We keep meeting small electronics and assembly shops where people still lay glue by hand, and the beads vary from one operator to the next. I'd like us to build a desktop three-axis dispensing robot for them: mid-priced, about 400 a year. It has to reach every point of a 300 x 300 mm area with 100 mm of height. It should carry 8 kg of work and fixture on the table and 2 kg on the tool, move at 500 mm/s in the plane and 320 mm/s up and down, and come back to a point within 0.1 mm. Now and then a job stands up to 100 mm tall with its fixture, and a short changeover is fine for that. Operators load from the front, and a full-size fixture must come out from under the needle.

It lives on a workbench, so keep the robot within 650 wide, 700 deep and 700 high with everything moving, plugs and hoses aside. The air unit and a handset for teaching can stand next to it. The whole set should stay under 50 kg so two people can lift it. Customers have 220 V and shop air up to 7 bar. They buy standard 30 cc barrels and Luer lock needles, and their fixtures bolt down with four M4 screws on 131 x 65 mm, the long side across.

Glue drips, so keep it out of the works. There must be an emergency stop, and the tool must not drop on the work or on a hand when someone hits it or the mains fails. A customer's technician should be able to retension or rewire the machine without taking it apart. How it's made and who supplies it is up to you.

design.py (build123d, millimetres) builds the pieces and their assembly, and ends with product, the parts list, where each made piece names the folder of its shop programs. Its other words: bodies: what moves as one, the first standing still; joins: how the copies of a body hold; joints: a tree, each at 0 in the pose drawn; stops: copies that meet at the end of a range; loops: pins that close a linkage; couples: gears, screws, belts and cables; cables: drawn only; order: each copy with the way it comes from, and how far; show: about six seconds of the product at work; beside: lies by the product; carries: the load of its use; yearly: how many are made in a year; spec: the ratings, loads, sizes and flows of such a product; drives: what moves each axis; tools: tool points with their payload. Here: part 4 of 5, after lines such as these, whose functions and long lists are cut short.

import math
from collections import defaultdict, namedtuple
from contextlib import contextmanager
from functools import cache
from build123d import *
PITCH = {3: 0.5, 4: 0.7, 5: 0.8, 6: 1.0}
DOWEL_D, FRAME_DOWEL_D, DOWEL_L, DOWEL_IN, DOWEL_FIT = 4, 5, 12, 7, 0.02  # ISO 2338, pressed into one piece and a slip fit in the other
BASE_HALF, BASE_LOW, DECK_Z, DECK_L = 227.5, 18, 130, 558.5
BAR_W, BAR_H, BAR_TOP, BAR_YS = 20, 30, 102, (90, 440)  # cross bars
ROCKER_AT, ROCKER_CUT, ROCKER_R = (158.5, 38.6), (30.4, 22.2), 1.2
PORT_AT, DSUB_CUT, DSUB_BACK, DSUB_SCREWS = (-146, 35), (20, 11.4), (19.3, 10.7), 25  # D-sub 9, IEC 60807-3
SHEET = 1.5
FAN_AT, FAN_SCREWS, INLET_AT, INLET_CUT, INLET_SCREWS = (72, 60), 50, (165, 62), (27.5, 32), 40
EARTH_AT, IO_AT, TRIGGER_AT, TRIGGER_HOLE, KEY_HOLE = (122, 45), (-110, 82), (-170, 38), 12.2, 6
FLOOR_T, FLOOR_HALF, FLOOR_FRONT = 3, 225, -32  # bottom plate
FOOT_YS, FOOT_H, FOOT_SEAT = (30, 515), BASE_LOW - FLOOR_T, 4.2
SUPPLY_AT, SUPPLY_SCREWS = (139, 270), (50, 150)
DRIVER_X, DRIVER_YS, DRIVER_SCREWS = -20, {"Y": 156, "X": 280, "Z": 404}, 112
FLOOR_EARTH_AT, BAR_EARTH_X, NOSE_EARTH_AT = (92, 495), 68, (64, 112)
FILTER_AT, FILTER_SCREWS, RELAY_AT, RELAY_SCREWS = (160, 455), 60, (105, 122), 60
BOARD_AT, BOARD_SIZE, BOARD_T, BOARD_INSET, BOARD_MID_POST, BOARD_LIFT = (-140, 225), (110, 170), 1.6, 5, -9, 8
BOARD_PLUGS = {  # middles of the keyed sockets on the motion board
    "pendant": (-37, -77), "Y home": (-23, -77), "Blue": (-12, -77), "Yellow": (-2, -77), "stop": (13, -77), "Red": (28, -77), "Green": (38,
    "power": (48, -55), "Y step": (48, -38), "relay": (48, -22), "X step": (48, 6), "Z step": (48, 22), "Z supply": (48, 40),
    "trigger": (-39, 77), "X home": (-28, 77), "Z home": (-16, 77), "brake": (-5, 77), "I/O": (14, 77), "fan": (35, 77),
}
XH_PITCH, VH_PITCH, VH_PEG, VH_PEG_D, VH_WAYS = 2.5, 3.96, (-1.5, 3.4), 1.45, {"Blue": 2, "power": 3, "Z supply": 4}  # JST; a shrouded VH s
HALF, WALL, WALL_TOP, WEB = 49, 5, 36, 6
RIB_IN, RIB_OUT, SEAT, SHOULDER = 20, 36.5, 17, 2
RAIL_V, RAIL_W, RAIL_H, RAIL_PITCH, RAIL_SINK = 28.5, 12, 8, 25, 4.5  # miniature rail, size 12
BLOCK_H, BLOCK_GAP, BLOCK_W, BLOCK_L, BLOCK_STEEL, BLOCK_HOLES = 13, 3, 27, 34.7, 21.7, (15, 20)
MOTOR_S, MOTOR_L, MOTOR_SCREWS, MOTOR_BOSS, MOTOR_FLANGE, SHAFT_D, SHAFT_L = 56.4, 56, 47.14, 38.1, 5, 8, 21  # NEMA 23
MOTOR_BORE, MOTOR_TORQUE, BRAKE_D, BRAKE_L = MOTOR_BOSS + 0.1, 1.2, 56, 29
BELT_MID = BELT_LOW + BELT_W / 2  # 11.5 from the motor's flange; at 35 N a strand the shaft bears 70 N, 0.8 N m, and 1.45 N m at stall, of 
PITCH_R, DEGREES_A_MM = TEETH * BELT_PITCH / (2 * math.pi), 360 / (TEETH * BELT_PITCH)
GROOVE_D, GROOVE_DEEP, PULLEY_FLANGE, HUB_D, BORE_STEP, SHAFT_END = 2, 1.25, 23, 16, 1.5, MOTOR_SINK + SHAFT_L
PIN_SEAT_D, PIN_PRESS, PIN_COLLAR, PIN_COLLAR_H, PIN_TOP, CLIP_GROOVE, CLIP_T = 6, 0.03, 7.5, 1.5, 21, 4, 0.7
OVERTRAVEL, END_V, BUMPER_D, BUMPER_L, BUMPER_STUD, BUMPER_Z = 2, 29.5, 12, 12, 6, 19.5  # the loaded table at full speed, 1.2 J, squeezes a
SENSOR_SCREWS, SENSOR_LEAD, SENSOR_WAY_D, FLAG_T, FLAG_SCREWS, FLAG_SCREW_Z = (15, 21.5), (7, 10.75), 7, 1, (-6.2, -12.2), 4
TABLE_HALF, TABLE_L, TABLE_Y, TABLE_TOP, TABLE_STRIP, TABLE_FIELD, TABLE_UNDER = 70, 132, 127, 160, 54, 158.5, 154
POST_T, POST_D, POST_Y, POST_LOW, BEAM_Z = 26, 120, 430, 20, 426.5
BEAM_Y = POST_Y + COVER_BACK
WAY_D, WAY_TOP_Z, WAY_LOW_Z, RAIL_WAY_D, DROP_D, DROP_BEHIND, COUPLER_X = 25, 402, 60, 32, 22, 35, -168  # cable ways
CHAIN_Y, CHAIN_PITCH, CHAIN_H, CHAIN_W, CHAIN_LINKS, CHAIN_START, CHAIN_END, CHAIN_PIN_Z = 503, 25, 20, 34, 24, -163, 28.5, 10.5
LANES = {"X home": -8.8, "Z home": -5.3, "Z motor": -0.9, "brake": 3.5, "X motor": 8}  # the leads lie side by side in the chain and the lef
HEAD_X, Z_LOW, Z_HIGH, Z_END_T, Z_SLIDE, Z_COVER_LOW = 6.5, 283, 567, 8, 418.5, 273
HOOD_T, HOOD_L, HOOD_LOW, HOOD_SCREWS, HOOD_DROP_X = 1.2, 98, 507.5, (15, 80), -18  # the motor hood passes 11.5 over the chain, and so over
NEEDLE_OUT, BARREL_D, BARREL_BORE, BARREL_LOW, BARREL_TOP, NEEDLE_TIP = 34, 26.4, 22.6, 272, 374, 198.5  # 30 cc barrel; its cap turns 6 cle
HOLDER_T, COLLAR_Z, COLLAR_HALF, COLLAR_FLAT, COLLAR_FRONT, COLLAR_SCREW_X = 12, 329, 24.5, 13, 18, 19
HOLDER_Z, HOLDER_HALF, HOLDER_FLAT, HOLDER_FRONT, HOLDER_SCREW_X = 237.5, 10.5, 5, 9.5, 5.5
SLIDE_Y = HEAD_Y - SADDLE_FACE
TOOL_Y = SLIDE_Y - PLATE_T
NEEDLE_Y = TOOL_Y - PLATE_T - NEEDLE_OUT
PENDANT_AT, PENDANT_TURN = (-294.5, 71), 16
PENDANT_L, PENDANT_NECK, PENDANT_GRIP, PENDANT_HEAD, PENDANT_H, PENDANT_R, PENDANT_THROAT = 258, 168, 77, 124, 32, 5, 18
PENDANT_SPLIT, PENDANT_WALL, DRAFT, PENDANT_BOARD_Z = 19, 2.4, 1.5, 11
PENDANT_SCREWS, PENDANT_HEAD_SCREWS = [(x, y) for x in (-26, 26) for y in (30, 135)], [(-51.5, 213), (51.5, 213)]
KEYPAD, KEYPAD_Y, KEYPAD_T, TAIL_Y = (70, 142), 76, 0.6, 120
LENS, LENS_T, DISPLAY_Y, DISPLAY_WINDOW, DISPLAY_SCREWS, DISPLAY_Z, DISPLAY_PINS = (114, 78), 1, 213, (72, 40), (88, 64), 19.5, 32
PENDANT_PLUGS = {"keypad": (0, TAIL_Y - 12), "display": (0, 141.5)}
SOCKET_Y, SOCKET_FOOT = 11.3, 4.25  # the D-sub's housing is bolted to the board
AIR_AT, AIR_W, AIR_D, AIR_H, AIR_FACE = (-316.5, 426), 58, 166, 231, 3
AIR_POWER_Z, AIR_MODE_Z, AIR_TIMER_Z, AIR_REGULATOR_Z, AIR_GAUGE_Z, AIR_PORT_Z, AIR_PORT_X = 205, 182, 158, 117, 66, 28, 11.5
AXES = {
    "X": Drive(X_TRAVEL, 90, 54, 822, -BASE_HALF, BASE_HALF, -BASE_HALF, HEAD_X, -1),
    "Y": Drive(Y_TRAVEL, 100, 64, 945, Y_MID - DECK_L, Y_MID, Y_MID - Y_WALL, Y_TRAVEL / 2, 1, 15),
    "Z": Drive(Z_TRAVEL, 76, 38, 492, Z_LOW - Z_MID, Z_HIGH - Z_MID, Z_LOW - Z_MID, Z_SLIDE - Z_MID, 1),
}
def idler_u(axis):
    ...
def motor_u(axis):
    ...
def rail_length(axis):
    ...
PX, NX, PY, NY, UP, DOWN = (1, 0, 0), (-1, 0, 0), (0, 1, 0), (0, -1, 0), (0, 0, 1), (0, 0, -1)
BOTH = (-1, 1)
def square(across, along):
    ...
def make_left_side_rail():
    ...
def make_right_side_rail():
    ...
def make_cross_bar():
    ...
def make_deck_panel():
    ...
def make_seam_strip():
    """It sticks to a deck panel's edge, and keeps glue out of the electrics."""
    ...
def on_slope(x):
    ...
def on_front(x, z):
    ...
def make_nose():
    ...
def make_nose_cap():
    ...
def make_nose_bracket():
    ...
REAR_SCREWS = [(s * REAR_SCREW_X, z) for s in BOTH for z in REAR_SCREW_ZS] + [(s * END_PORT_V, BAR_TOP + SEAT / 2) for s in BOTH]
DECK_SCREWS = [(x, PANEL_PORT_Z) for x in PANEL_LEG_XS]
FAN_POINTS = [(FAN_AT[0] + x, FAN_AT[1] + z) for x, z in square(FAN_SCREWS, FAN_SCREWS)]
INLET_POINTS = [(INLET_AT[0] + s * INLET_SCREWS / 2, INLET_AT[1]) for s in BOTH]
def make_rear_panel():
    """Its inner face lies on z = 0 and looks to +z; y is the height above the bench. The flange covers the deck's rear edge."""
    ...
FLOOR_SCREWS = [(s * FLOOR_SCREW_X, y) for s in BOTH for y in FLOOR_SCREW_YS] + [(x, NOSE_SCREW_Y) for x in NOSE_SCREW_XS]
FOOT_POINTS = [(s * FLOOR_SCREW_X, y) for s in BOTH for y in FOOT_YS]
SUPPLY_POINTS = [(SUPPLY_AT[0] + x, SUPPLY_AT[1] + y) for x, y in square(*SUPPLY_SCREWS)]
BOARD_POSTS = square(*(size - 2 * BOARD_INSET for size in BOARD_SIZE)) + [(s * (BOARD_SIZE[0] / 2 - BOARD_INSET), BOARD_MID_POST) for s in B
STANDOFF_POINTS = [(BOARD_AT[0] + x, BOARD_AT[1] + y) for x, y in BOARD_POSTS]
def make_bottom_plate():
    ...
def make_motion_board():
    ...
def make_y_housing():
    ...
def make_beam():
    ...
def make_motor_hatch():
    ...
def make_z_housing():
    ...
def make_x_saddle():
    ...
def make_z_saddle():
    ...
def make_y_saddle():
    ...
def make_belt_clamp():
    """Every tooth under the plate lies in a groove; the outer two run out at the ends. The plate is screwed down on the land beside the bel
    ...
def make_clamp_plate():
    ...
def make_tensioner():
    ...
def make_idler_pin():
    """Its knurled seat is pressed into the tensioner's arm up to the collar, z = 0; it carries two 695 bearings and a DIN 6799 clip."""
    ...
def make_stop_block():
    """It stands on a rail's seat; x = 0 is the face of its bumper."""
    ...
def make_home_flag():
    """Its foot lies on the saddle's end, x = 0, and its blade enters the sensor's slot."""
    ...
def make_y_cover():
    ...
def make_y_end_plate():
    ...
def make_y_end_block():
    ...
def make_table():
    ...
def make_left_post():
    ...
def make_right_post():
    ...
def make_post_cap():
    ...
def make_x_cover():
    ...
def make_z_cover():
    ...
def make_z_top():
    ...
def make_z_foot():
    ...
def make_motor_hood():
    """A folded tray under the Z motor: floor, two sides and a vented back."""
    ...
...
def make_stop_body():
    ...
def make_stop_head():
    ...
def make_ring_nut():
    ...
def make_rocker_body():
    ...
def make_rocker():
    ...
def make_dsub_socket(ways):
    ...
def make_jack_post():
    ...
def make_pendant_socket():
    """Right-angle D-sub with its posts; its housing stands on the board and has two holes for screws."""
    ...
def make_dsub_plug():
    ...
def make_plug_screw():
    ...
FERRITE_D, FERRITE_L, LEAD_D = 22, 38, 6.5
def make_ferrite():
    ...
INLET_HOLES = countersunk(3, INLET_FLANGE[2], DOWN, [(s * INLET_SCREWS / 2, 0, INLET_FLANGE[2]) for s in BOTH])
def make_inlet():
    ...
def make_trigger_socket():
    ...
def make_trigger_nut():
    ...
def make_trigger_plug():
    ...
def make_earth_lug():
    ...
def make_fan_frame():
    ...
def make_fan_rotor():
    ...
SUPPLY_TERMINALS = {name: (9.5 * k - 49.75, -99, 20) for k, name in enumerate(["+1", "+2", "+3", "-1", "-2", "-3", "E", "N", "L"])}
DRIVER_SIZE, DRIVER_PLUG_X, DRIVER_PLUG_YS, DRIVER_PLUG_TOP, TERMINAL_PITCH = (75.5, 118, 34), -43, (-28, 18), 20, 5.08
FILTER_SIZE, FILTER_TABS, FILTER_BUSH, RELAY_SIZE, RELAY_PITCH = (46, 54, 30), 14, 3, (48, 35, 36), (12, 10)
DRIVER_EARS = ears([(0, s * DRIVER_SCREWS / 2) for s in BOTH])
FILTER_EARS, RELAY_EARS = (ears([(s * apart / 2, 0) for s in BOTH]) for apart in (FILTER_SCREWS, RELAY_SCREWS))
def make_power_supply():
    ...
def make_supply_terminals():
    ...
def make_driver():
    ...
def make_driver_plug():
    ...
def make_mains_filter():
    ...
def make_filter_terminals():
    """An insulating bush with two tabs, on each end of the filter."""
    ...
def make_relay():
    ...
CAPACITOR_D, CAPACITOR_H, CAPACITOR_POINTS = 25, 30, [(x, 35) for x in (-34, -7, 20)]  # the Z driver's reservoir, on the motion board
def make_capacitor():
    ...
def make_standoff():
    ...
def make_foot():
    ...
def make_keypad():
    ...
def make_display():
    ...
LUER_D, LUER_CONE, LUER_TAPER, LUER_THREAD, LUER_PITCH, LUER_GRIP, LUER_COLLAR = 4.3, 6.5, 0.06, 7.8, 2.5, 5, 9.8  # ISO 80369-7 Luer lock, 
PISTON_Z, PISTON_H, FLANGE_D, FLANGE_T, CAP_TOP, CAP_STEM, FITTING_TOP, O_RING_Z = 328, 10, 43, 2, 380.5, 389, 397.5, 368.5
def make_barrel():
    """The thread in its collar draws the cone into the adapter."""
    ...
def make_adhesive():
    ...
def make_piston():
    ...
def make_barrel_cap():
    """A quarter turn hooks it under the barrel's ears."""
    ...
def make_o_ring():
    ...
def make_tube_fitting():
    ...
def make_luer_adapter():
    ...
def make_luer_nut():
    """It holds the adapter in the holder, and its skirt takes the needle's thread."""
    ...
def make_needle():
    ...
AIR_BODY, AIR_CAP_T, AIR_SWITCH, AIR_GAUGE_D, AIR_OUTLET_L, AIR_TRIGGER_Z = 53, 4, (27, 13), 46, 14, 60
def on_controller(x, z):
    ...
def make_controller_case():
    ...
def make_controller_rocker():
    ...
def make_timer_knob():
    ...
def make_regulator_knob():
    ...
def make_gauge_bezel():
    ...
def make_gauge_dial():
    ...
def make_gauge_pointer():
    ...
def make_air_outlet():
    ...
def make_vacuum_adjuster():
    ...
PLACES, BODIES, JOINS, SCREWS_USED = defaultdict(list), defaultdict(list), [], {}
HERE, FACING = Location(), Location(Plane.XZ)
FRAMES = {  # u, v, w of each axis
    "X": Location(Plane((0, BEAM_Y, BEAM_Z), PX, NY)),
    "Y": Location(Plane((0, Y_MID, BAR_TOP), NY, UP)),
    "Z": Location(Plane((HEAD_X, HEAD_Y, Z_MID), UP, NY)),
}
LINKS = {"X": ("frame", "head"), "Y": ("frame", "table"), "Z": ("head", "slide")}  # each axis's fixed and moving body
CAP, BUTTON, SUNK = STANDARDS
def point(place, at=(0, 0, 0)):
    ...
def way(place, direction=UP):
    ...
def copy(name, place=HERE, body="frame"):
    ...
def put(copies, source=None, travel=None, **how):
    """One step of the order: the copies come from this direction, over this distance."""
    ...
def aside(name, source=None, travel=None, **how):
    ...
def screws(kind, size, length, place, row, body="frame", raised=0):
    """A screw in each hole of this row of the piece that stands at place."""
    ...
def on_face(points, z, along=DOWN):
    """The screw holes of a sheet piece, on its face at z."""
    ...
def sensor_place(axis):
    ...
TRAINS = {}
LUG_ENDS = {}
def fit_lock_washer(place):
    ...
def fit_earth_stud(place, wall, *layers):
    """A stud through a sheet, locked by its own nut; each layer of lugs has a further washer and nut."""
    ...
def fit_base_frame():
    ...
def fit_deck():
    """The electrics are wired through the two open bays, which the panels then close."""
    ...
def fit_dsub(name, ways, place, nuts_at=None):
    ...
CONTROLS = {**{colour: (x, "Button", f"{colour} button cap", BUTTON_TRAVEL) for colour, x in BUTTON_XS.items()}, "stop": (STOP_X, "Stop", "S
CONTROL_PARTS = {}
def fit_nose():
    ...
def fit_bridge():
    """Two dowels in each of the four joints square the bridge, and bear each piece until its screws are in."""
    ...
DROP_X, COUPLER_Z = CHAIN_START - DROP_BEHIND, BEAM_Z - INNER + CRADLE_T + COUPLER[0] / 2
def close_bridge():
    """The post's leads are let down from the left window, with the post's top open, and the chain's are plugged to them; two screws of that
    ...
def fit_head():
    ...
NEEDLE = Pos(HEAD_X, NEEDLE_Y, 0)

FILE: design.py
def fit_tool():
    slide, tool = Pos(HEAD_X, SLIDE_Y, 0) * FACING, Pos(HEAD_X, TOOL_Y, 0) * FACING
    collar = NEEDLE * Pos(0, 0, COLLAR_Z)
    with aside("tool", NY, 20):
        put(copy("Tool plate", tool, "slide"))
        put([copy("Barrel collar", collar, "slide"), copy("Needle holder", NEEDLE * Pos(0, 0, HOLDER_Z), "slide")], NY, 10)
        for row in ("collar", "holder"):
            screws(SUNK, 4, 16, tool, TOOL_PLATE_HOLES[row], "slide")
        put(copy("Slide plate", slide, "slide"), PY, 10)
        screws(SUNK, 5, 16, slide, SLIDE_PLATE_HOLES["tool plate"], "slide")
        put(copy("Luer adapter", NEEDLE, "slide"), UP, 35)
        put(copy("Luer nut", NEEDLE, "slide"), DOWN, 25)
    screws(CAP, 5, 12, slide, SLIDE_PLATE_HOLES["saddle"], "slide")
    put(copy("Needle", NEEDLE, "slide"), DOWN, 12)
    with aside("syringe", UP, 110):  # screwed into the adapter's Luer lock
        barrel = put(copy("Barrel", NEEDLE, "slide"))
        put(copy("Adhesive", NEEDLE, "slide"), in_place="poured")
        JOINS.append([put(copy("Piston", NEEDLE, "slide"), UP, 50), barrel, "press"])  # its lips grip the bore, and the air slides it down as the barrel empties
    put(copy("Lock screw", collar * Location(Plane((0, -BARREL_D / 2 - LOCK_SCREW_L, HOLDER_T / 2), z_dir=NY)), "slide"), NY, LOCK_SCREW_L)
    with aside("barrel cap", UP, 20, turn={"at": point(NEEDLE), "axis": list(UP), "angle": 90}):
        put([copy("Barrel cap", NEEDLE, "slide"), copy("Tube fitting", NEEDLE, "slide")])
        put(copy("O-ring", NEEDLE * Pos(0, 0, O_RING_Z), "slide"), DOWN, 10)


CHAIN_LOW, CHAIN_HIGH = BEAM_Z + HALF + CHAIN_PIN_Z, Z_HIGH + Z_END_T + CHAIN_PIN_Z


def chain_slopes(x):
    """Each link's slope with the head moved by x: flat on the beam, an even bend, and flat again to the head."""
    first, step = CHAIN_LINKS / 2, CHAIN_BEND
    for _ in range(40):
        slopes = [min(max((k - first) * step, 0), 180) for k in range(CHAIN_LINKS)]
        run, rise = (CHAIN_PITCH * sum(f(math.radians(a)) for a in slopes) for f in (math.cos, math.sin))
        first += (HEAD_X + x + CHAIN_END - CHAIN_START - run) / (2 * CHAIN_PITCH)
        step *= rise / (CHAIN_HIGH - CHAIN_LOW)
    return slopes


def chain_bends(x):
    slopes = chain_slopes(x)
    return [b - a for a, b in zip([0, *slopes], slopes)]


def fit_chain():
    fixed, moving = Pos(CHAIN_START, CHAIN_Y, CHAIN_LOW), Pos(HEAD_X + CHAIN_END, CHAIN_Y, CHAIN_HIGH)
    for name, place, body in (("Fixed chain end", fixed, "frame"), ("Moving chain end", moving, "head")):
        bracket = put(copy(name, place, body), UP, 15)
        screws(BUTTON, 3, 6, place, CHAIN_BRACKET_HOLES, body)
        JOINS.append([put(copy("Cable tie", place, body), in_place="tied"), bracket, "tie"])
    place = fixed
    for k, bend in enumerate(chain_bends(0), 1):
        place *= Rot(0, -bend, 0)
        put(copy("Chain link", place, f"link {k}"), in_place="opened")
        place *= Pos(CHAIN_PITCH, 0, 0)


def on_floor(x, y):
    return Pos(x, y, BASE_LOW)


SUPPLY, FILTER, RELAY, BOARD = on_floor(*SUPPLY_AT), on_floor(*FILTER_AT), on_floor(*RELAY_AT), on_floor(*BOARD_AT) * Pos(0, 0, BOARD_LIFT)
DRIVERS = {axis: on_floor(DRIVER_X, y) for axis, y in DRIVER_YS.items()}

def fit_electrics():
    floor = Pos(0, 0, FOOT_H)
    with aside("bottom plate", DOWN, 60):
        put(copy("Bottom plate", floor))
        fit_earth_stud(on_floor(*FLOOR_EARTH_AT), FLOOR_T, {"from the back": 0, "to the frame": 90, "to the nose": 180, "to the supply": 270})
        put([copy("Power supply", SUPPLY), copy("Supply terminals", SUPPLY)], UP, 10)
        put([copy("Mains filter", FILTER), *(copy("Filter terminals", FILTER * Location(Plane((0, s * FILTER_SIZE[1] / 2, FILTER_SIZE[2] / 2), PX, (0, s, 0)))) for s in BOTH)], UP, 10)
        put([copy("Relay", RELAY), *(copy("Driver", place) for place in DRIVERS.values())], UP, 10)
        screws(BUTTON, 4, 6, floor, on_face(SUPPLY_POINTS, 0, UP))  # the supply's case allows 3 mm of screw
        for place, row in ((FILTER, FILTER_EARS), (RELAY, RELAY_EARS), *((place, DRIVER_EARS) for place in DRIVERS.values())):
            put([copy("Washer", place * Pos(*p)) for p in row.points], UP, 10)
            screws(CAP, 4, 6, place, row, raised=WASHER_T)
        put([copy("Driver plug", place * Pos(DRIVER_PLUG_X, y, 0)) for place in DRIVERS.values() for y in DRIVER_PLUG_YS], NX, 15)
        put([copy("Standoff", on_floor(x, y)) for x, y in STANDOFF_POINTS], UP, 10)
        screws(BUTTON, 3, 6, floor, on_face(STANDOFF_POINTS, 0, UP))
        with aside("motion board", UP, 15):
            board = put(copy("Motion board", BOARD))
            for x, y in CAPACITOR_POINTS:
                JOINS.append([put(copy("Capacitor", BOARD * Pos(x, y, BOARD_T)), UP, 10), board, "solder"])
        screws(CAP, 3, 6, BOARD, on_face(BOARD_POSTS, BOARD_T))
    screws(BUTTON, 4, 10, floor, on_face(FLOOR_SCREWS, 0, UP))
    put([copy("Foot", floor * Pos(x, y, 0)) for x, y in FOOT_POINTS], DOWN, 10)
    screws(CAP, 5, 14, floor, on_face(FOOT_POINTS, 0, UP), raised=FOOT_SEAT)


REAR = Pos(0, DECK_L, 0) * FACING


def on_rear(x, z):
    """On the rear panel's outer face."""
    return Location(Plane((x, DECK_L + SHEET, z), NX, PY))


def fit_rear_panel():
    with aside("rear panel", PY, 45):
        put(copy("Rear panel", REAR))
        put([copy(part, REAR * Pos(*FAN_AT, 0)) for part in ("Fan frame", "Fan rotor")], NY, 10)
        screws(BUTTON, 4, 30, REAR, on_face(FAN_POINTS, -SHEET, UP))
        put([copy("Nut M4", REAR * Pos(x, z, FAN_T)) for x, z in FAN_POINTS], NY, 15)
        put(copy("Mains inlet", on_rear(*INLET_AT)), PY, 40)
        screws(SUNK, 3, 8, on_rear(*INLET_AT), INLET_HOLES)
        put([copy("Nut M3", REAR * Pos(x, z, 0)) for x, z in INLET_POINTS], NY, 35)
        fit_dsub("IO socket", 15, on_rear(*IO_AT), -SHEET)
        put(copy("Trigger socket", on_rear(*TRIGGER_AT)), NY, 20)
        put(copy("Trigger nut", on_rear(*TRIGGER_AT)), PY, 20)
        fit_earth_stud(REAR * Pos(*EARTH_AT, 0), SHEET, {"inlet": 90}, {"to the bottom plate": 0})  # on a spot that is masked from the paint
    screws(BUTTON, 4, 10, REAR, on_face(REAR_SCREWS, -SHEET, UP))
    for x, z in DECK_SCREWS:  # these earth the deck panels: the washers bite through the paint, and the panels' threads are masked from the anodising
        screws(BUTTON, 4, 10, fit_lock_washer(on_rear(x, z)), on_face([(0, 0)], 0))
    put(copy("Trigger plug", on_rear(*TRIGGER_AT)), PY, 15)


PENDANT = Location((*PENDANT_AT, 0), (0, 0, PENDANT_TURN))
PENDANT_PORT = PENDANT * Pos(0, 0, PORT_Z) * FACING
FERRITE = Location(Plane((-272, -26, FERRITE_D / 2), z_dir=(1, -6, 0)))
CONTROLLER = Pos(*AIR_AT, 0)


def fit_plug(place):
    put(copy("D-sub plug", place), way(place), 12)
    put([copy("Plug screw", place * Pos(x, y, PLUG_BACK)) for x, y in dsub_posts()], way(place), 25)


def fit_pendant():
    def tapping(name, points, z):
        put([copy(name, PENDANT * Location((x, y, z), (180, 0, 0))) for x, y in points], DOWN, 25)

    with aside("pendant", UP, 40):
        top = put(copy("Pendant top", PENDANT))
        for name, y, thick in (("Pendant lens", DISPLAY_Y, LENS_T), ("Keypad", KEYPAD_Y, KEYPAD_T)):
            JOINS.append([put(copy(name, PENDANT * Pos(0, y, PENDANT_H - thick)), UP, 10), top, "glue"])
        put(copy("Display", PENDANT * Pos(0, DISPLAY_Y, DISPLAY_Z)), DOWN, 25)
        tapping("Tapping screw 2.2x6.5", DISPLAY_POINTS, DISPLAY_Z)
        with aside("pendant board", DOWN, 25):
            JOINS.append([put(copy("Pendant board", PENDANT * Pos(0, 0, PENDANT_BOARD_Z))), put(copy("Pendant socket", PENDANT_PORT), UP, 10), "solder"])
            screws(CAP, 3, 10, PENDANT, on_face(SOCKET_POINTS, PENDANT_BOARD_Z + BOARD_T + SOCKET_FOOT))
            put([copy("Nut M3", PENDANT * Pos(x, y, PENDANT_BOARD_Z - NUT[3][1])) for x, y in SOCKET_POINTS], DOWN, 10)
        put(copy("Pendant bottom", PENDANT), DOWN, 25)
        tapping("Tapping screw 2.9x19", PENDANT_SCREWS + PENDANT_HEAD_SCREWS, WELL_TOP)
    fit_plug(PENDANT_PORT)
    fit_plug(on_front(*PORT_AT))
    put(copy("Ferrite", FERRITE), UP, 20)


CONTROLLER_PARTS = {
    "Controller case": HERE, "Controller power rocker": on_controller(0, AIR_POWER_Z), "Controller mode rocker": on_controller(0, AIR_MODE_Z) * Rot(0, 0, 180),
    "Timer knob": on_controller(0, AIR_TIMER_Z), "Regulator knob": on_controller(0, AIR_REGULATOR_Z),
    "Gauge bezel": on_controller(0, AIR_GAUGE_Z), "Gauge dial": on_controller(0, AIR_GAUGE_Z), "Gauge pointer": on_controller(0, AIR_GAUGE_Z) * Rot(0, 0, 130),
    "Air outlet": on_controller(-AIR_PORT_X, AIR_PORT_Z), "Vacuum adjuster": on_controller(AIR_PORT_X, AIR_PORT_Z),
}

fit_base_frame()
fit_nose()
fit_bridge()
fit_head()
fit_chain()
close_bridge()
fit_electrics()
fit_deck()
fit_rear_panel()
fit_tool()
fit_pendant()
put([copy(name, CONTROLLER * place) for name, place in CONTROLLER_PARTS.items()], UP, 40)


FILM, RIBBON, WIRE, SIGNAL, BUNDLE, MOTOR_LEAD, TUBE_D, BEND_RADIUS = 0.3, 1, 2.2, 3, 4, 5, 5, 3.6  # diameters; a bend's radius in diameters
POST_LANE_X, SOCKET_H, UNDER_MOTOR, OVER_DRIVERS = -BASE_HALF - 18, 7, 44, 65


def route(corners, d, body="frame"):
    """Points and directions along straight runs that are joined by round bends."""
    corners = [Vector(*c) for c in corners]
    legs = [b - a for a, b in zip(corners, corners[1:])]
    stations = [(corners[0], legs[0])]
    for k, (a, b) in enumerate(zip(legs, legs[1:])):
        half = math.radians(a.get_angle(b)) / 2
        room = min(a.length / (2 if k else 1), b.length / (2 if k < len(legs) - 2 else 1))
        cut = min(max(BEND_RADIUS * d * math.tan(half), 1.5 * d), room)
        a, b = a.normalized(), b.normalized()
        stations += [(corners[k + 1] - a * cut, a), (corners[k + 1] + (b - a).normalized() * cut * math.tan(half / 2), a + b), (corners[k + 1] + b * cut, b)]
    stations.append((corners[-1], legs[-1]))
    stations = [s for s, before in zip(stations, [None, *stations]) if not before or (s[0] - before[0]).length > 0.5]
    return [[body, [round(c, 2) for c in at], [round(c, 3) + 0.0 for c in to.normalized()]] for at, to in stations]


def cable(d, finish, corners):
    return {"d": d, "finish": f"{finish} plastic", "through": route(corners, d)}


def arch(d, finish, start, end, high, *between):
    """Up from one terminal, level at this height, and down to the other."""
    return cable(d, finish, [start, *((x, y, high) for x, y, *_ in (start, *between, end)), end])


def socket(name, aside=0, along_x=False):
    x, y = BOARD_PLUGS[name]
    return point(BOARD, (x + aside * along_x, y + aside * (not along_x), BOARD_T + SOCKET_H))


def supply(name):
    return point(SUPPLY, SUPPLY_TERMINALS[name])


def driver(axis, plug, pin=0):
    return point(DRIVERS[axis], (DRIVER_PLUG_X, DRIVER_PLUG_YS[plug] + pin * TERMINAL_PITCH, DRIVER_PLUG_TOP))


def relay(column, row):
    return point(RELAY, (column * RELAY_PITCH[0], row * RELAY_PITCH[1], RELAY_SIZE[2] + TAB_L))


def down_to(end, high, lane_x=None):
    """The last corners of a run along y: across from its lane, and down onto a terminal."""
    return [*([(lane_x, end[1], high)] if lane_x else []), (*end[:2], high), end]


def down_the_post(name, end, lane_x=None):
    """In the base a motor's lead, which has a lane, rises over the other leads and the drivers."""
    y, high = CHAIN_Y + LANES[name], OVER_DRIVERS if lane_x else WAY_LOW_Z
    rise = [(-210, y, WAY_LOW_Z), (-180, y, high)] if lane_x else []
    return [(POST_LANE_X, y, WAY_TOP_Z), (POST_LANE_X, y, WAY_LOW_Z), *rise, (lane_x or end[0], y, high), *down_to(end, high, lane_x)]


def slant(name, z):
    """A point of this lead's way through the Z top's hole, which it crosses at 45 degrees."""
    return HEAD_X + HOOD_DROP_X + z - Z_HIGH - Z_END_T / 2, CHAIN_Y + LANES[name], z


def through_the_chain(name, d, start, end, lane_x=None):
    """Two leads: from a plug in the motor hood up into the chain and back along it to the coupler in the beam; and from there down the left post."""
    y, lane = CHAIN_Y + LANES[name], (CHAIN_PITCH / 2, LANES[name], 0)
    head = route([*start, slant(name, CHAIN_HIGH), (HEAD_X + CHAIN_END - 5, y, CHAIN_HIGH)], d, "head")
    links = [[f"link {k}", point(place, lane), way(place, NX)] for k, place in enumerate(PLACES["Chain link"], 1)]
    frame = route([(CHAIN_START - 5, y, CHAIN_LOW), (DROP_X, y, CHAIN_LOW), (DROP_X, y, BEAM_Z), (COUPLER_X + 36, y, BEAM_Z), (COUPLER_X + 36, y, COUPLER_Z), (COUPLER_X, y, COUPLER_Z)], d)
    return [{"d": d, "finish": "black plastic", "through": head + links[::-1] + frame},
            cable(d, "black", [(COUPLER_X, y, COUPLER_Z), (COUPLER_X - 22, y, COUPLER_Z), (COUPLER_X - 44, y, WAY_TOP_Z), *down_the_post(name, end, lane_x)])]


def sensor_lead(axis, behind):
    return [point(sensor_place(axis), (*SENSOR_LEAD, w)) for w in (-SENSOR_PLUG[2], -SEAT - behind)]


def motor_socket(axis, at=(0, MOTOR_PLUG, MOTOR_PLUG_W)):
    return point(PLACES["Z motor"][0] if axis == "Z" else PLACES["Motor"][axis == "X"], at)


def control_lead(name, pin, d, finish, high, *rest):
    """From the back of a button down to this height, and on from there."""
    place = on_slope(CONTROLS[name][0])
    start = point(place, (pin, 0, -CONTROL_DEEP))
    return cable(d, finish, [start, point(place, (pin, 0, -CONTROL_DEEP - (start[2] - high) / way(place)[2])), *rest])


def mains_wires():
    """Every lead of the rear panel has a loop, 120 or more to spare, so the panel can lie behind the base with its leads on."""
    wires = []
    for pole, finish, s in (("L", "brown", 1), ("N", "blue", -1)):
        x, y, z = point(on_rear(*INLET_AT), (*INLET_TABS[pole], -INLET_DEEP - TAB_L + 1))
        into, out = (point(FILTER, (s * FILTER_TABS / 2, t * (FILTER_SIZE[1] / 2 + FILTER_BUSH + TAB_L), FILTER_SIZE[2] / 2)) for t in (1, -1))
        fed, switched = (point(on_front(*ROCKER_AT), (*tab, -ROCKER_DEEP - TAB_L)) for tab in ROCKER_TABS if tab[1] * s > 0)
        lane = SUPPLY_AT[0] + 45 + 3 * s
        wires += [cable(WIRE, finish, [(x, y, z), (x, 462, z), (x, 462, 90), (into[0], into[1] + 14, 90), (into[0], into[1] + 14, into[2]), into]),
                  cable(WIRE, finish, [out, (out[0], out[1] - 8, out[2]), (lane, out[1] - 32, 56), (lane, 60, 56), (fed[0], 10, fed[2]), fed]),
                  cable(WIRE, finish, [switched, *((switched[0], run, switched[2] + s * apart) for run, apart in ((5, 0), (35, 10), (75, 10))), (supply(pole)[0], 125, 52), *down_to(supply(pole), 52)])]
    return wires


def earth_wires():
    x, y, z = point(on_rear(*INLET_AT), (*INLET_TABS["E"], -INLET_DEEP - TAB_L + 1))
    inlet, frame, nose = (LUG_ENDS[name] for name in ("inlet", "frame", "nose"))
    back, floor, to_frame, to_nose, to_supply = (LUG_ENDS[name] for name in ("to the bottom plate", "from the back", "to the frame", "to the nose", "to the supply"))
    return [cable(WIRE, "green", corners) for corners in (
        [(x, y, z), (x, y - 14, z), (inlet[0], y - 14, z + 8), (*inlet[:2], z + 8), inlet],
        [back, (back[0] + 9, *back[1:]), (back[0] + 9, 524, back[2]), (back[0] + 9, 524, 95), (128, floor[1], 95), (128, *floor[1:]), floor],
        [to_supply, (to_supply[0], 465, to_supply[2]), (to_supply[0], 430, 58), (supply("E")[0], 380, 58), *down_to(supply("E"), 58)],
        [to_frame, (to_frame[0], 521, to_frame[2]), (to_frame[0], 521, frame[2]), (frame[0], 472, frame[2]), frame],
        [to_nose, (nose[0], *to_nose[1:]), (*nose[:2], to_nose[2]), nose])]


def power_wires():
    """X and Y are fed straight from the relay, and each has a wire to the board for its precharge and read-back; Z is fed through the board's reservoir."""
    wires = []
    for k, axis in enumerate(DRIVER_YS):
        fed, back, pole, plus, minus = supply(f"+{k + 1}"), supply(f"-{k + 1}"), relay(k - 1, 0), driver(axis, 1, -1.5), driver(axis, 1, -2.5)
        if axis == "Z":  # its pole shares the board's terminals of the supply, and is looped through the board's plug
            wires += [arch(WIRE, "red", fed, socket("power", -VH_PITCH), 65, (95, 192), (-60, 192)), arch(WIRE, "red", socket("power"), relay(k - 1, 1), 73, (-50, 172)),
                      arch(WIRE, "black", back, socket("power", VH_PITCH), 68, (120, 196), (-62, 196)),
                      arch(WIRE, "red", pole, socket("Z supply", -1.5 * VH_PITCH), 81), arch(WIRE, "red", socket("Z supply", -VH_PITCH / 2), plus, 75),
                      arch(WIRE, "black", socket("Z supply", VH_PITCH / 2), minus, 71)]
        else:
            wires += [arch(WIRE, "red", fed, relay(k - 1, 1), 70.5), arch(WIRE, "red", pole, plus, 75.5 + 3 * k), arch(WIRE, "black", back, minus, 85 + 3 * k),
                      arch(WIRE, "orange", (pole[0], pole[1] - WIRE, pole[2]), socket("relay", (k + 1) * XH_PITCH), 97 + 2.5 * k)]
    return wires + [arch(WIRE, "red", relay(-1, -1), socket("relay", -2 * XH_PITCH), 91), arch(WIRE, "black", relay(1, -1), socket("relay", -XH_PITCH), 94)]


def signal_cables():
    leads = []
    for name in sorted(CONTROLS, key=CONTROLS.get):
        cores = {-2.5: "red", -0.5: "red", 1.5: "yellow", 2.5: "yellow"} if name == "stop" else {-0.5: "yellow", 0.5: "black"}  # by their places in the plug
        for k, (at, finish) in enumerate(cores.items()):
            pin = XH_PITCH * (k - (len(cores) - 1) / 2)
            y, end = 31 + 2.8 * len(leads), socket(name, at * (VH_PITCH if name == "Blue" else XH_PITCH), True)
            leads.append(control_lead(name, pin, WIRE, finish, UNDER_MOTOR, (CONTROLS[name][0] + pin, y, UNDER_MOTOR), (end[0], y, UNDER_MOTOR), *down_to(end, UNDER_MOTOR)))
    port, io = point(on_front(*PORT_AT), (0, 0, -DSUB_DEEP)), point(on_rear(*IO_AT), (0, 0, -DSUB_DEEP))
    trigger, fan = point(on_rear(*TRIGGER_AT), (0, 0, -TRIGGER_DEEP)), point(REAR, (FAN_AT[0] - FAN_S / 2, FAN_AT[1] + 15, 10))
    y_home = sensor_lead("Y", BAR_TOP - 67)

    def loop(start, *corners):
        return [start, *((x, y, start[2]) for x, y in corners)]

    detours = {"Z": [(-80, 270)]}  # round the wires of the Z supply
    return [*leads, *(arch(BUNDLE, "grey", socket(f"{axis} step"), driver(axis, 0), 53.5, *detours.get(axis, ())) for axis in DRIVER_YS),
            cable(BUNDLE, "grey", [port, (port[0], 10, port[2]), (socket("pendant")[0], 60, port[2]), (socket("pendant")[0], 110, 54), *down_to(socket("pendant"), 54)]),
            cable(BUNDLE, "grey", [*loop(io, (io[0], 530), (-192, 530), (-192, 497), (socket("I/O")[0], 497)), (socket("I/O")[0], 455, 53), *down_to(socket("I/O"), 53)]),
            cable(BUNDLE, "grey", [*loop(trigger, (trigger[0], 475), (-95, 475), (-95, 440), (socket("trigger")[0], 440)), (socket("trigger")[0], 370, 52), *down_to(socket("trigger"), 52)]),
            cable(SIGNAL, "black", [*loop(fan, (-85, fan[1]), (-85, 524), (-30, 524), (-30, 480), (socket("fan")[0], 480)), (socket("fan")[0], 455, 62), *down_to(socket("fan"), 62)]),
            cable(SIGNAL, "black", [y_home[0], *loop(y_home[1], (y_home[1][0], 106), (socket("Y home")[0], 106)), *down_to(socket("Y home"), y_home[1][2])])]


def axis_cables():
    y_motor, x_motor, x_home = motor_socket("Y"), motor_socket("X"), sensor_lead("X", CHAIN_Y + LANES["X home"] - BEAM_Y)
    z_motor, z_home = motor_socket("Z", (0, MOTOR_PLUG - 3, MOTOR_PLUG_W - 5)), sensor_lead("Z", 48)
    brake = motor_socket("Z", Vector(BRAKE_PLUG_AT) + (BRAKE_PLUG[0] / 2, 0, -BRAKE_PLUG[2] / 2))
    return [cable(MOTOR_LEAD, "black", [y_motor, (54, *y_motor[1:]), *down_to(driver("Y", 1, 1), OVER_DRIVERS, 54)]),
            cable(MOTOR_LEAD, "black", [x_motor, (-100, *x_motor[1:]), (-170, CHAIN_Y + LANES["X motor"], WAY_TOP_Z), *down_the_post("X motor", driver("X", 1, 1), -12)]),
            cable(SIGNAL, "black", [*x_home, (x_home[1][0] - 12, x_home[1][1], WAY_TOP_Z), *down_the_post("X home", socket("X home"))]),
            *through_the_chain("Z motor", MOTOR_LEAD, [z_motor, (z_motor[0] - 1, z_motor[1] + 20, z_motor[2]), slant("Z motor", 554)], driver("Z", 1, 1), -19),
            *through_the_chain("Z home", SIGNAL, [*z_home, (z_home[1][0], z_home[1][1] + 14, z_home[1][2] + 10), slant("Z home", 556)], socket("Z home")),
            *through_the_chain("brake", SIGNAL, [brake, slant("brake", 567)], socket("brake"))]


def smooth(d, finish, stations):
    """A free-hanging line through (body, x, y, z); it leaves and arrives straight."""
    points = [Vector(*s[1:]) for s in stations]
    ways = [(points[min(k + 1, len(points) - 1)] - p).normalized() + (p - points[k - 1]).normalized() if 0 < k < len(points) - 1 else (points[1] - p if k == 0 else p - points[-2]) for k, p in enumerate(points)]
    return {"d": d, "finish": finish, "through": [[s[0], [round(c, 2) for c in p], [round(c, 3) + 0.0 for c in to.normalized()]] for s, p, to in zip(stations, points, ways)]}


def outside_cables():
    outlet, fitting = point(CONTROLLER * CONTROLLER_PARTS["Air outlet"], (0, 0, AIR_OUTLET_L)), point(NEEDLE, (0, 0, FITTING_TOP))
    slack = [(-262, 545, 85), (-248, 620, 75), (-205, 680, 60), (-160, 660, 70), (-170, 610, 92), (-222, 585, 108)]  # 300 to spare, of which the head draws 150 at the right
    guided = [point(place, (0, y, GUIDE_Z)) for place in PLACES["Tube guide"] for y in (-GUIDE_W, GUIDE_W)]
    rising = [(-302, 380, 26), (-278, 390, 31), (-263, 430, 40), (-262, 480, 58), *slack, (-243, 570, 150), (-226, 562, 240), (-213, 558, 300), *guided, (-149, 551, 494)]
    crossing = [(-118, 510, 501), (-102, 480, 500), (-72, 425, 483)]  # it lies over the chain's lower run, below the hood's floor, and passes left of the Z housing
    arching = [(-43, 371, 473), (-21, 350, 465), (-5, 335, 448), (fitting[0] - 1, fitting[1], fitting[2] + 25), fitting]
    tube = smooth(TUBE_D, "white plastic air tube", [("frame", *outlet), ("frame", outlet[0] + 6, outlet[1] - 20, outlet[2] - 1), *(("frame", *p) for p in rising),
                                                     *(("head", *p) for p in crossing), *(("slide", *p) for p in arching)])
    tube["through"][0][2] = list(NY)
    base, pendant, floor = on_front(*PORT_AT), PENDANT_PORT, LEAD_D / 2
    lead = [point(base, (0, 0, PLUG_END)), point(base, (0, 0, PLUG_END + 12)), (-152, -160, floor), (-208, -205, floor), (-255, -150, floor), point(FERRITE, (0, 0, FERRITE_L / 2 + 20)),
            point(FERRITE, (0, 0, -FERRITE_L / 2 - 10)), point(pendant, (0, 0, PLUG_END + 4)), point(pendant, (0, 0, PLUG_END))]
    plug, back = point(on_rear(*TRIGGER_AT), (0, 0, TRIGGER_END)), point(CONTROLLER, (0, AIR_D - AIR_FACE + 12, AIR_TRIGGER_Z))
    return [tube, cable(LEAD_D, "black", lead), cable(BUNDLE, "white", [plug, (plug[0], 615, plug[2]), (plug[0] - 30, 640, BUNDLE / 2), (back[0] + 25, 645, BUNDLE / 2), (back[0], 622, back[2]), back])]


def pendant_ribbons():
    """The keypad's film tail, and a 20-way ribbon that is soldered to the display's pin row and plugs on the board's header."""
    level, (_, keys_y), (_, header_y) = PENDANT_BOARD_Z + BOARD_T + 1, *PENDANT_PLUGS.values()
    pins = DISPLAY_Y + DISPLAY_PINS
    runs = {FILM: [(TAIL_Y, PENDANT_H - KEYPAD_T), (TAIL_Y, level), (keys_y + 5, level)],
            RIBBON: [(pins, DISPLAY_Z - 4), (pins, 8), (header_y + 45, 8), (header_y + 25, level), (header_y + 4, level)]}
    return [cable(d, "white", [point(PENDANT, (0, y, z)) for y, z in run]) for d, run in runs.items()]


# ======================================================================== motion
def travel(axis):
    return [s * (AXES[axis].travel / 2 + OVERTRAVEL) - AXES[axis].pose for s in BOTH]


def axis_joints(axis):
    frame, (fixed, moving) = FRAMES[axis], LINKS[axis]
    return [{"name": axis, "type": "slide", "on": fixed, "moves": moving, "at": point(frame, (AXES[axis].pose, 0, SEAT + RAIL_H / 2)), "axis": way(frame, PX), "range": travel(axis)},
            *({"name": f"{axis} {wheel}", "type": "hinge", "on": fixed, "moves": f"{axis} {wheel}", "at": point(frame, (u, 0, BELT_MID)), "axis": way(frame)}
              for wheel, u in (("rotor", motor_u(axis)), ("idler", idler_u(axis))))]


def axis_couples(axis):
    train = TRAINS[axis]
    return [{"follows": f"{axis} rotor", "drive": axis, "ratio": -DEGREES_A_MM, "between": [train.pulley, train.clamp], "belt": train.belt},
            {"follows": f"{axis} idler", "drive": f"{axis} rotor", "between": [train.idler, train.pulley], "belt": train.belt}]


# The chain's links follow the head; at the far right the last flat one lies on the post's cap.
CHAIN_JOINTS = [{"name": f"link {k}", "type": "hinge", "on": f"link {k - 1}" if k > 1 else "frame", "moves": f"link {k}", "at": point(place), "axis": list(NY), "limp": True, "range": [round(-bend, 3), round(CHAIN_BEND - bend, 3)]}
                for k, (place, bend) in enumerate(zip(PLACES["Chain link"], chain_bends(0)), 1)]
CONTROL_JOINTS = [{"name": f"{name.lower()} button", "type": "slide", "on": "frame", "moves": f"{name.lower()} button", "at": point(on_slope(x)), "axis": way(on_slope(x), DOWN), "range": [0, stroke], "holds_by": CONTROL_PARTS[name]}
                  for name, (x, _, _, stroke) in CONTROLS.items()]


def show():
    ring_r, middle, down, clear = 40, TABLE_Y - NEEDLE_Y, TABLE_FIELD + 0.5 - NEEDLE_TIP, 45
    circle = [(-HEAD_X - ring_r * math.cos(a), middle + ring_r * math.sin(a), down) for a in (math.radians(15 * k) for k in range(25))]
    legs = [((-130, middle, clear), 1.0), ((*circle[0][:2], clear), 0.5), (circle[0], 0.4), *((p, 0.07) for p in circle[1:]), ((*circle[0][:2], 0), 0.2),
            ((44, middle - 55, 0), 0.4), ((44, middle - 55, down), 0.2), ((44, middle + 55, down), 0.6), ((110, middle + 55, clear), 0.5), ((0, 0, 0), 0.9)]
    steps, last = [{"move": {"green button": BUTTON_TRAVEL}, "seconds": 0.15}, {"move": {"green button": 0}, "seconds": 0.15}], (0, 0, 0)
    for target, seconds in legs:
        count = max(1, math.ceil(abs(target[0] - last[0]) / 11))
        for k in range(1, count + 1):
            x, y, z = (a + (b - a) * k / count for a, b in zip(last, target))
            links = {joint["name"]: round(bend + joint["range"][0], 3) + 0.0 for joint, bend in zip(CHAIN_JOINTS, chain_bends(x))}
            steps.append({"move": {"X": round(x, 3), "Y": round(y, 3), "Z": round(z, 3), **links}, "seconds": round(seconds / count, 3), "steady": True})
        last = target
    return steps


def copies(name, shape):
    return [place * shape for place in PLACES[name]]


if __name__ == "__main__":
    assembly = Compound(children=[
        *copies("Left side rail", make_left_side_rail()),  # Left side rail
        *copies("Right side rail", make_right_side_rail()),  # Right side rail
        *copies("Deck panel", make_deck_panel()),  # Deck panel
        *copies("Y housing", make_y_housing()),  # Y housing
        *copies("Beam", make_beam()),  # Beam
        *copies("Z housing", make_z_housing()),  # Z housing
        *copies("Left post", make_left_post()),  # Left post
        *copies("Right post", make_right_post()),  # Right post
        *copies("X cover", make_x_cover()),  # X cover
        *copies("Y cover", make_y_cover()),  # Y cover
        *copies("Z cover", make_z_cover()),  # Z cover
        *copies("Table", make_table()),  # Table
        *copies("X saddle", make_x_saddle()),  # X saddle
        *copies("Y saddle", make_y_saddle()),  # Y saddle
        *copies("Z saddle", make_z_saddle()),  # Z saddle
        *copies("Nose", make_nose()),  # Nose
        *copies("Nose bracket", make_nose_bracket()),  # Nose bracket
        *copies("Tensioner", make_tensioner()),  # Tensioner
        *copies("Cross bar", make_cross_bar()),  # Cross bar
        *copies("Belt clamp", make_belt_clamp()),  # Belt clamp
        *copies("Stop block", make_stop_block()),  # Stop block
        *copies("Y end block", make_y_end_block()),  # Y end block
        *copies("Z top", make_z_top()),  # Z top
        *copies("Z foot", make_z_foot()),  # Z foot
        *copies("Slide plate", make_slide_plate()),  # Slide plate
        *copies("Tool plate", make_tool_plate()),  # Tool plate
        *copies("Barrel collar", make_barrel_collar()),  # Barrel collar
        *copies("Needle holder", make_needle_holder()),  # Needle holder
        *copies("Post cap", make_post_cap()),  # Post cap
        *copies("Motor hatch", make_motor_hatch()),  # Motor hatch
        *copies("Motor hood", make_motor_hood()),  # Motor hood
        *copies("Nose cap", make_nose_cap()),  # Nose cap
        *copies("Y end plate", make_y_end_plate()),  # Y end plate
        *copies("Rear panel", make_rear_panel()),  # Rear panel
        *copies("Bottom plate", make_bottom_plate()),  # Bottom plate
        *copies("Clamp plate", make_clamp_plate()),  # Clamp plate
        *copies("Home flag", make_home_flag()),  # Home flag
        *copies("Idler pin", make_idler_pin()),  # Idler pin
        *copies("Pendant bottom", make_pendant_bottom()),  # Pendant bottom
        *copies("Pendant top", make_pendant_top()),  # Pendant top
        *copies("Pendant lens", make_pendant_lens()),  # Pendant lens
        *copies("Motion board", make_motion_board()),  # Motion board
        *copies("Pendant board", make_pendant_board()),  # Pendant board
        *copies("Countersunk screw M6x20", make_countersunk_screw(6, 20)),  # Countersunk screw M6x20
        *copies("Cap screw M3x10", make_cap_screw(3, 10)),  # Cap screw M3x10
        *copies("Cap screw M4x12", make_cap_screw(4, 12)),  # Cap screw M4x12
        *copies("Cap screw M3x6", make_cap_screw(3, 6)),  # Cap screw M3x6
        *copies("Cap screw M3x16", make_cap_screw(3, 16)),  # Cap screw M3x16
        *copies("Button screw M3x6", make_button_screw(3, 6)),  # Button screw M3x6
        *copies("Countersunk screw M4x16", make_countersunk_screw(4, 16)),  # Countersunk screw M4x16
        *copies("Cap screw M4x25", make_cap_screw(4, 25)),  # Cap screw M4x25
        *copies("Cap screw M4x20", make_cap_screw(4, 20)),  # Cap screw M4x20
        *copies("Button screw M4x8", make_button_screw(4, 8)),  # Button screw M4x8
        *copies("Button screw M3x8", make_button_screw(3, 8)),  # Button screw M3x8
        *copies("Cap screw M5x40", make_cap_screw(5, 40)),  # Cap screw M5x40
        *copies("Cap screw M4x8", make_cap_screw(4, 8)),  # Cap screw M4x8
        *copies("Cap screw M4x10", make_cap_screw(4, 10)),  # Cap screw M4x10
        *copies("Countersunk screw M4x14", make_countersunk_screw(4, 14)),  # Countersunk screw M4x14
        *copies("Cap screw M6x14", make_cap_screw(6, 14)),  # Cap screw M6x14
        *copies("Button screw M4x10", make_button_screw(4, 10)),  # Button screw M4x10
        *copies("Countersunk screw M5x16", make_countersunk_screw(5, 16)),  # Countersunk screw M5x16
        *copies("Button screw M4x6", make_button_screw(4, 6)),  # Button screw M4x6
        *copies("Cap screw M4x6", make_cap_screw(4, 6)),  # Cap screw M4x6
        *copies("Cap screw M5x14", make_cap_screw(5, 14)),  # Cap screw M5x14
        *copies("Button screw M4x30", make_button_screw(4, 30)),  # Button screw M4x30

        *copies("Countersunk screw M3x8", make_countersunk_screw(3, 8)),  # Countersunk screw M3x8
        *copies("Cap screw M5x12", make_cap_screw(5, 12)),  # Cap screw M5x12
        *copies("Set screw", make_set_screw()),  # Set screw
        *copies("Tapping screw 2.2x6.5", make_tapping_screw(2.2, 6.5)),  # Tapping screw 2.2x6.5
        *copies("Tapping screw 2.9x19", make_tapping_screw(2.9, 19)),  # Tapping screw 2.9x19
        *copies("Nut M3", make_nut(3)),  # Nut M3
        *copies("Nut M4", make_nut(4)),  # Nut M4
        *copies("Washer", make_washer()),  # Washer
        *copies("Dowel", make_dowel(DOWEL_D)),  # Dowel
        *copies("Frame dowel", make_dowel(FRAME_DOWEL_D)),  # Frame dowel
        *copies("E-clip", make_e_clip()),  # E-clip
        *copies("Bearing inner ring", make_inner_ring()),  # Bearing inner ring
        *copies("Bearing outer ring", make_outer_ring()),  # Bearing outer ring
        *copies("O-ring", make_o_ring()),  # O-ring
        *copies("X rail", make_rail("X")),  # X rail
        *copies("Y rail", make_rail("Y")),  # Y rail
        *copies("Z rail", make_rail("Z")),  # Z rail
        *copies("Carriage", make_carriage()),  # Carriage
        *copies("Motor", make_motor()),  # Motor
        *copies("Motor shaft", make_motor_shaft()),  # Motor shaft
        *copies("Z motor", make_motor()),  # Z motor
        *copies("Z motor shaft", make_motor_shaft()),  # Z motor shaft
        *copies("Z brake", make_brake()),  # Z brake
        *copies("Motor plug", make_motor_plug()),  # Motor plug
        *copies("Z motor plug", make_motor_plug()),  # Z motor plug
        *copies("Z brake plug", make_brake_plug()),  # Z brake plug
        *copies("Pulley", make_pulley()),  # Pulley
        *copies("Idler", make_idler()),  # Idler
        *copies("X belt", make_belt("X")),  # X belt
        *copies("Y belt", make_belt("Y")),  # Y belt
        *copies("Z belt", make_belt("Z")),  # Z belt
        *copies("Bearing spacer", make_bearing_spacer()),  # Bearing spacer
        *copies("Bumper", make_bumper()),  # Bumper
        *copies("Home sensor", make_home_sensor()),  # Home sensor
        *copies("Sensor plug", make_sensor_plug()),  # Sensor plug
        *copies("Chain link", make_chain_link()),  # Chain link
        *copies("Fixed chain end", make_fixed_chain_end()),  # Fixed chain end
        *copies("Moving chain end", make_moving_chain_end()),  # Moving chain end
        *copies("Cable tie", make_cable_tie()),  # Cable tie
        *copies("Harness socket", make_harness_socket()),  # Harness socket
        *copies("Harness plug", make_harness_plug()),  # Harness plug
        *copies("Harness clip", make_harness_clip()),  # Harness clip
        *copies("Tube guide", make_tube_guide()),  # Tube guide
        *copies("Grommet 25x5", make_grommet(25, 5)),  # Grommet 25x5
        *copies("Grommet 22x5", make_grommet(22, 5)),  # Grommet 22x5
        *copies("Grommet 25x8", make_grommet(25, 8)),  # Grommet 25x8
        *copies("Cover plug", make_cover_plug()),  # Cover plug
        *copies("Seam strip", make_seam_strip()),  # Seam strip
        *copies("Button body", make_button_body()),  # Button body
        *copies("Blue button cap", make_button_cap()),  # Blue button cap
        *copies("Yellow button cap", make_button_cap()),  # Yellow button cap
        *copies("Red button cap", make_button_cap()),  # Red button cap
        *copies("Green button cap", make_button_cap()),  # Green button cap
        *copies("Button nut", make_ring_nut()),  # Button nut
        *copies("Stop body", make_stop_body()),  # Stop body
        *copies("Stop head", make_stop_head()),  # Stop head
        *copies("Stop nut", make_ring_nut()),  # Stop nut
        *copies("Rocker body", make_rocker_body()),  # Rocker body
        *copies("Rocker", make_rocker()),  # Rocker
        *copies("D-sub socket", make_dsub_socket(9)),  # D-sub socket
        *copies("IO socket", make_dsub_socket(15)),  # IO socket
        *copies("Jack post", make_jack_post()),  # Jack post
        *copies("Pendant socket", make_pendant_socket()),  # Pendant socket
        *copies("D-sub plug", make_dsub_plug()),  # D-sub plug
        *copies("Plug screw", make_plug_screw()),  # Plug screw
        *copies("Ferrite", make_ferrite()),  # Ferrite
        *copies("Mains inlet", make_inlet()),  # Mains inlet
        *copies("Trigger socket", make_trigger_socket()),  # Trigger socket
        *copies("Trigger nut", make_trigger_nut()),  # Trigger nut
        *copies("Trigger plug", make_trigger_plug()),  # Trigger plug
        *copies("Earth stud", make_button_screw(4, 16)),  # Earth stud
        *copies("Earth lock washer", make_lock_washer()),  # Earth lock washer
        *copies("Earth lug", make_earth_lug()),  # Earth lug
        *copies("Fan frame", make_fan_frame()),  # Fan frame
        *copies("Fan rotor", make_fan_rotor()),  # Fan rotor
        *copies("Power supply", make_power_supply()),  # Power supply
        *copies("Supply terminals", make_supply_terminals()),  # Supply terminals
        *copies("Driver", make_driver()),  # Driver
        *copies("Driver plug", make_driver_plug()),  # Driver plug
        *copies("Mains filter", make_mains_filter()),  # Mains filter
        *copies("Filter terminals", make_filter_terminals()),  # Filter terminals
        *copies("Relay", make_relay()),  # Relay
        *copies("Standoff", make_standoff()),  # Standoff
        *copies("Capacitor", make_capacitor()),  # Capacitor
        *copies("Foot", make_foot()),  # Foot
        *copies("Keypad", make_keypad()),  # Keypad
        *copies("Display", make_display()),  # Display
        *copies("Barrel", make_barrel()),  # Barrel
        *copies("Piston", make_piston()),  # Piston
        *copies("Adhesive", make_adhesive()),  # Adhesive
        *copies("Lock screw", make_cap_screw(4, LOCK_SCREW_L)),  # Lock screw
        *copies("Barrel cap", make_barrel_cap()),  # Barrel cap
        *copies("Tube fitting", make_tube_fitting()),  # Tube fitting
        *copies("Luer adapter", make_luer_adapter()),  # Luer adapter
        *copies("Luer nut", make_luer_nut()),  # Luer nut
        *copies("Needle", make_needle()),  # Needle
        *copies("Controller case", make_controller_case()),  # Controller case
        *copies("Controller power rocker", make_controller_rocker()),  # Controller power rocker
        *copies("Controller mode rocker", make_controller_rocker()),  # Controller mode rocker
        *copies("Timer knob", make_timer_knob()),  # Timer knob
        *copies("Regulator knob", make_regulator_knob()),  # Regulator knob
        *copies("Gauge bezel", make_gauge_bezel()),  # Gauge bezel
        *copies("Gauge dial", make_gauge_dial()),  # Gauge dial
        *copies("Gauge pointer", make_gauge_pointer()),  # Gauge pointer
        *copies("Air outlet", make_air_outlet()),  # Air outlet
        *copies("Vacuum adjuster", make_vacuum_adjuster()),  # Vacuum adjuster
    ])


# ======================================================================== the product
EXTRUDED, PLATE, SHEET_STEEL, SHEET_ALUMINIUM = "aluminium 6063-T6", "aluminium 6061-T6", "steel DC01", "aluminium 5052-H32"
SATIN, GREY, PENDANT_GREY, BLACK = "#c6c9c3 anodised aluminium", "#8b908a paint", "#8f9a9c plastic", "black plastic"


def made(material, finish, *names):
    return {name: {"folder": name.lower().replace(" ", "_"), "material": material, "finish": finish} for name in names}


def bought(name, material, finish, grams, threads=(), **more):
    return {"bought": name, "material": material, "finish": finish, "grams": grams, **({"threads": list(threads)} if threads else {}), **more}


def thread(male, d, start, end, pitch=None):
    return {"male": male, "d": d, "pitch": pitch or PITCH[d], "from": list(start), "to": list(end)}


def upright(male, d, low, high, points=((0, 0),), pitch=None):
    return [thread(male, d, (x, y, high), (x, y, low), pitch) for x, y in points]


def luer_thread(male, mouth):
    return upright(male, LUER_THREAD, mouth - LUER_GRIP, mouth, pitch=LUER_PITCH)


MOTOR_NAME = "NEMA stepper motor 23, 56 x 56, D shaft 8, 1.2 N m, 3 A, plug-in leads"
BRAKE_MOTOR_NAME = MOTOR_NAME + ", with spring-applied brake 1 N m, 24 V"
SENSOR_NAME, COUPLER_NAME = "slotted optical sensor, 5 mm slot, 24 V, NPN, with a plug-in lead", "wire-to-wire connector, 10 ways, 3 mm pitch, 5 A, latching"
BUTTON_NAME, STOP_NAME = "short push button for a 22 mm hole, 29.5 bezel, momentary, flush, 1 NO", "short emergency stop switch for a 22 mm hole, 31 mm mushroom, latching, 2 NC"
ROCKER_NAME, CHAIN_NAME = "illuminated mains rocker switch, snap-in for a 3 mm wall, 2-pole, 16 A 250 V", "drag chain 15 x 25, pitch 25, R48, with end brackets"
FAN_NAME, TRIGGER_NAME, DRIVER_NAME = "axial fan 60 x 60 x 25, 24 V 2 W, 38 m3/h", "GX aviation connector, 12 mm panel socket, 2 pins", "two-phase stepper driver 24 V, 4.2 A peak, with plug-in terminals"
LEAD_NAME, ADAPTER_NAME, LUER_NAME = "D-sub 9 lead, moulded plugs with thumb screws, 1.5 m", "barrel adapter 30 cc with air tube 5 x 3", "Luer lock bulkhead adapter M6"
SUPPLY_NAME, FILTER_NAME = "switch-mode power supply in a vented case, 220 V to 24 V, 8.8 A, 200 W", "mains filter 250 V 6 A, flanged"
CONTROLLER_NAME = "time-pressure dispensing controller 220 V 12 W, 0.7 MPa, with regulator, gauge, timer, vacuum and a 24 V trigger input"
CONTROL_THREAD, RING_THREAD = upright(True, BARREL_THREAD, -14, 0, pitch=1), upright(False, BARREL_THREAD, 0, RING_NUT[1], pitch=1)
BELT_PULL = MOTOR_TORQUE * 1000 / PITCH_R  # N at the holding torque; half of it is rated

product = {
    "name": "Desktop three-axis dispensing robot",
    "yearly": 400,
    "pieces": {
        **made(EXTRUDED, SATIN, "Left side rail", "Right side rail", "Deck panel", "Y housing", "Beam", "Z housing", "Left post", "Right post", "X cover", "Y cover", "Z cover", "Table",
               "X saddle", "Y saddle", "Z saddle"),
        **made(EXTRUDED, GREY, "Nose"),
        **made(EXTRUDED, "aluminium", "Nose bracket", "Tensioner"),
        **made(PLATE, "aluminium", "Cross bar", "Belt clamp", "Stop block", "Y end block"),
        **made(PLATE, SATIN, "Z top", "Z foot", "Slide plate", "Tool plate", "Barrel collar", "Needle holder"),
        **made(SHEET_ALUMINIUM, SATIN, "Post cap", "Motor hatch", "Motor hood"),
        **made(SHEET_ALUMINIUM, GREY, "Nose cap", "Y end plate"),
        **made(SHEET_STEEL, GREY, "Rear panel"),
        **made(SHEET_STEEL, "zinc steel", "Bottom plate", "Clamp plate", "Home flag"),
        **made("steel C45", "blackened steel", "Idler pin"),
        **made("ABS", PENDANT_GREY, "Pendant bottom", "Pendant top"),
        **made("acrylic", "clear", "Pendant lens"),
        **made("FR4", "green", "Motion board", "Pendant board"),
        **{name: {"bought": standard, "finish": "zinc steel"} for name, standard in SCREWS_USED.items()},
        "Set screw": {"bought": f"ISO4026 M3x{SET_SCREW_L}"},
        "Tapping screw 2.2x6.5": {"bought": "TAPPING 2.2x6.5"},
        "Tapping screw 2.9x19": {"bought": "TAPPING 2.9x19"},
        "Nut M3": {"bought": "ISO4032 M3"},
        "Nut M4": {"bought": "ISO4032 M4"},
        "Washer": {"bought": "ISO7089 M4"},
        "Dowel": {"bought": f"ISO2338 {DOWEL_D}x{DOWEL_L}"},
        "Frame dowel": {"bought": f"ISO2338 {FRAME_DOWEL_D}x{DOWEL_L}"},
        "E-clip": {"bought": f"DIN6799 {CLIP_GROOVE}"},
        "Bearing inner ring": {"bought": "BEARING 695"},
        "Bearing outer ring": {"bought": "BEARING 695"},
        "O-ring": {"bought": "ORING 19x2"},
        **{f"{axis} rail": bought(f"profile rail miniature 12, {rail_length(axis):.0f} long", "hardened steel", "steel", round(0.65 * rail_length(axis))) for axis in AXES},
        "Carriage": bought("ball carriage for profile rail miniature 12, standard, 2.84 kN", "hardened steel", "steel", 34, upright(False, 3, BLOCK_H - BLOCK_THREAD, BLOCK_H, square(*BLOCK_HOLES))),
        "Motor": bought(MOTOR_NAME, "steel", "black paint", 680),
        "Motor shaft": bought(MOTOR_NAME, "steel", "steel", 30),
        "Z motor": bought(BRAKE_MOTOR_NAME, "steel", "black paint", 680),
        "Z motor shaft": bought(BRAKE_MOTOR_NAME, "steel", "steel", 30),
        "Z brake": bought(BRAKE_MOTOR_NAME, "steel", "zinc steel", 330),
        "Motor plug": bought(MOTOR_NAME, "pa66", "white plastic", 1),
        "Z motor plug": bought(BRAKE_MOTOR_NAME, "pa66", "white plastic", 1),
        "Z brake plug": bought(BRAKE_MOTOR_NAME, "pa66", "white plastic", 0.3),
        "Pulley": bought("timing pulley HTD 3M, 20 teeth, for a 15 mm belt, stepped bore 8", "aluminium", "aluminium", 10,
                         [thread(False, 3, (x * HUB_D / 2, y * HUB_D / 2, BELT_MID), (x * SHAFT_D / 2, y * SHAFT_D / 2, BELT_MID)) for x, y, _ in (PX, PY)]),
        "Idler": bought("toothed idler pulley HTD 3M, 20 teeth, for a 15 mm belt and two 695 bearings", "aluminium", "aluminium", 7),
        **{f"{axis} belt": bought(f"endless timing belt HTD {AXES[axis].belt}-3M-15", "rubber", "black rubber", round(0.04 * AXES[axis].belt)) for axis in AXES},
        "Bearing spacer": bought("plain steel spacer 5.2 x 7 x 9", "steel", "steel", 1.2),
        "Bumper": bought("polyurethane bumper 12 x 12, 80 Shore A, with a steel stud M4 x 6", "polyurethane", "#c98a2b plastic", 2.2, upright(True, 4, -BUMPER_STUD, 0)),
        "Home sensor": bought(SENSOR_NAME, "pbt", BLACK, 4),
        "Sensor plug": bought(SENSOR_NAME, "pbt", "white plastic", 0.2),
        "Chain link": bought(CHAIN_NAME, "pa6", BLACK, 6),
        "Fixed chain end": bought(CHAIN_NAME, "pa6", BLACK, 5),
        "Moving chain end": bought(CHAIN_NAME, "pa6", BLACK, 5),
        "Cable tie": bought("nylon cable tie 3.6 wide, closed round a flat bundle", "pa66", BLACK, 0.3),
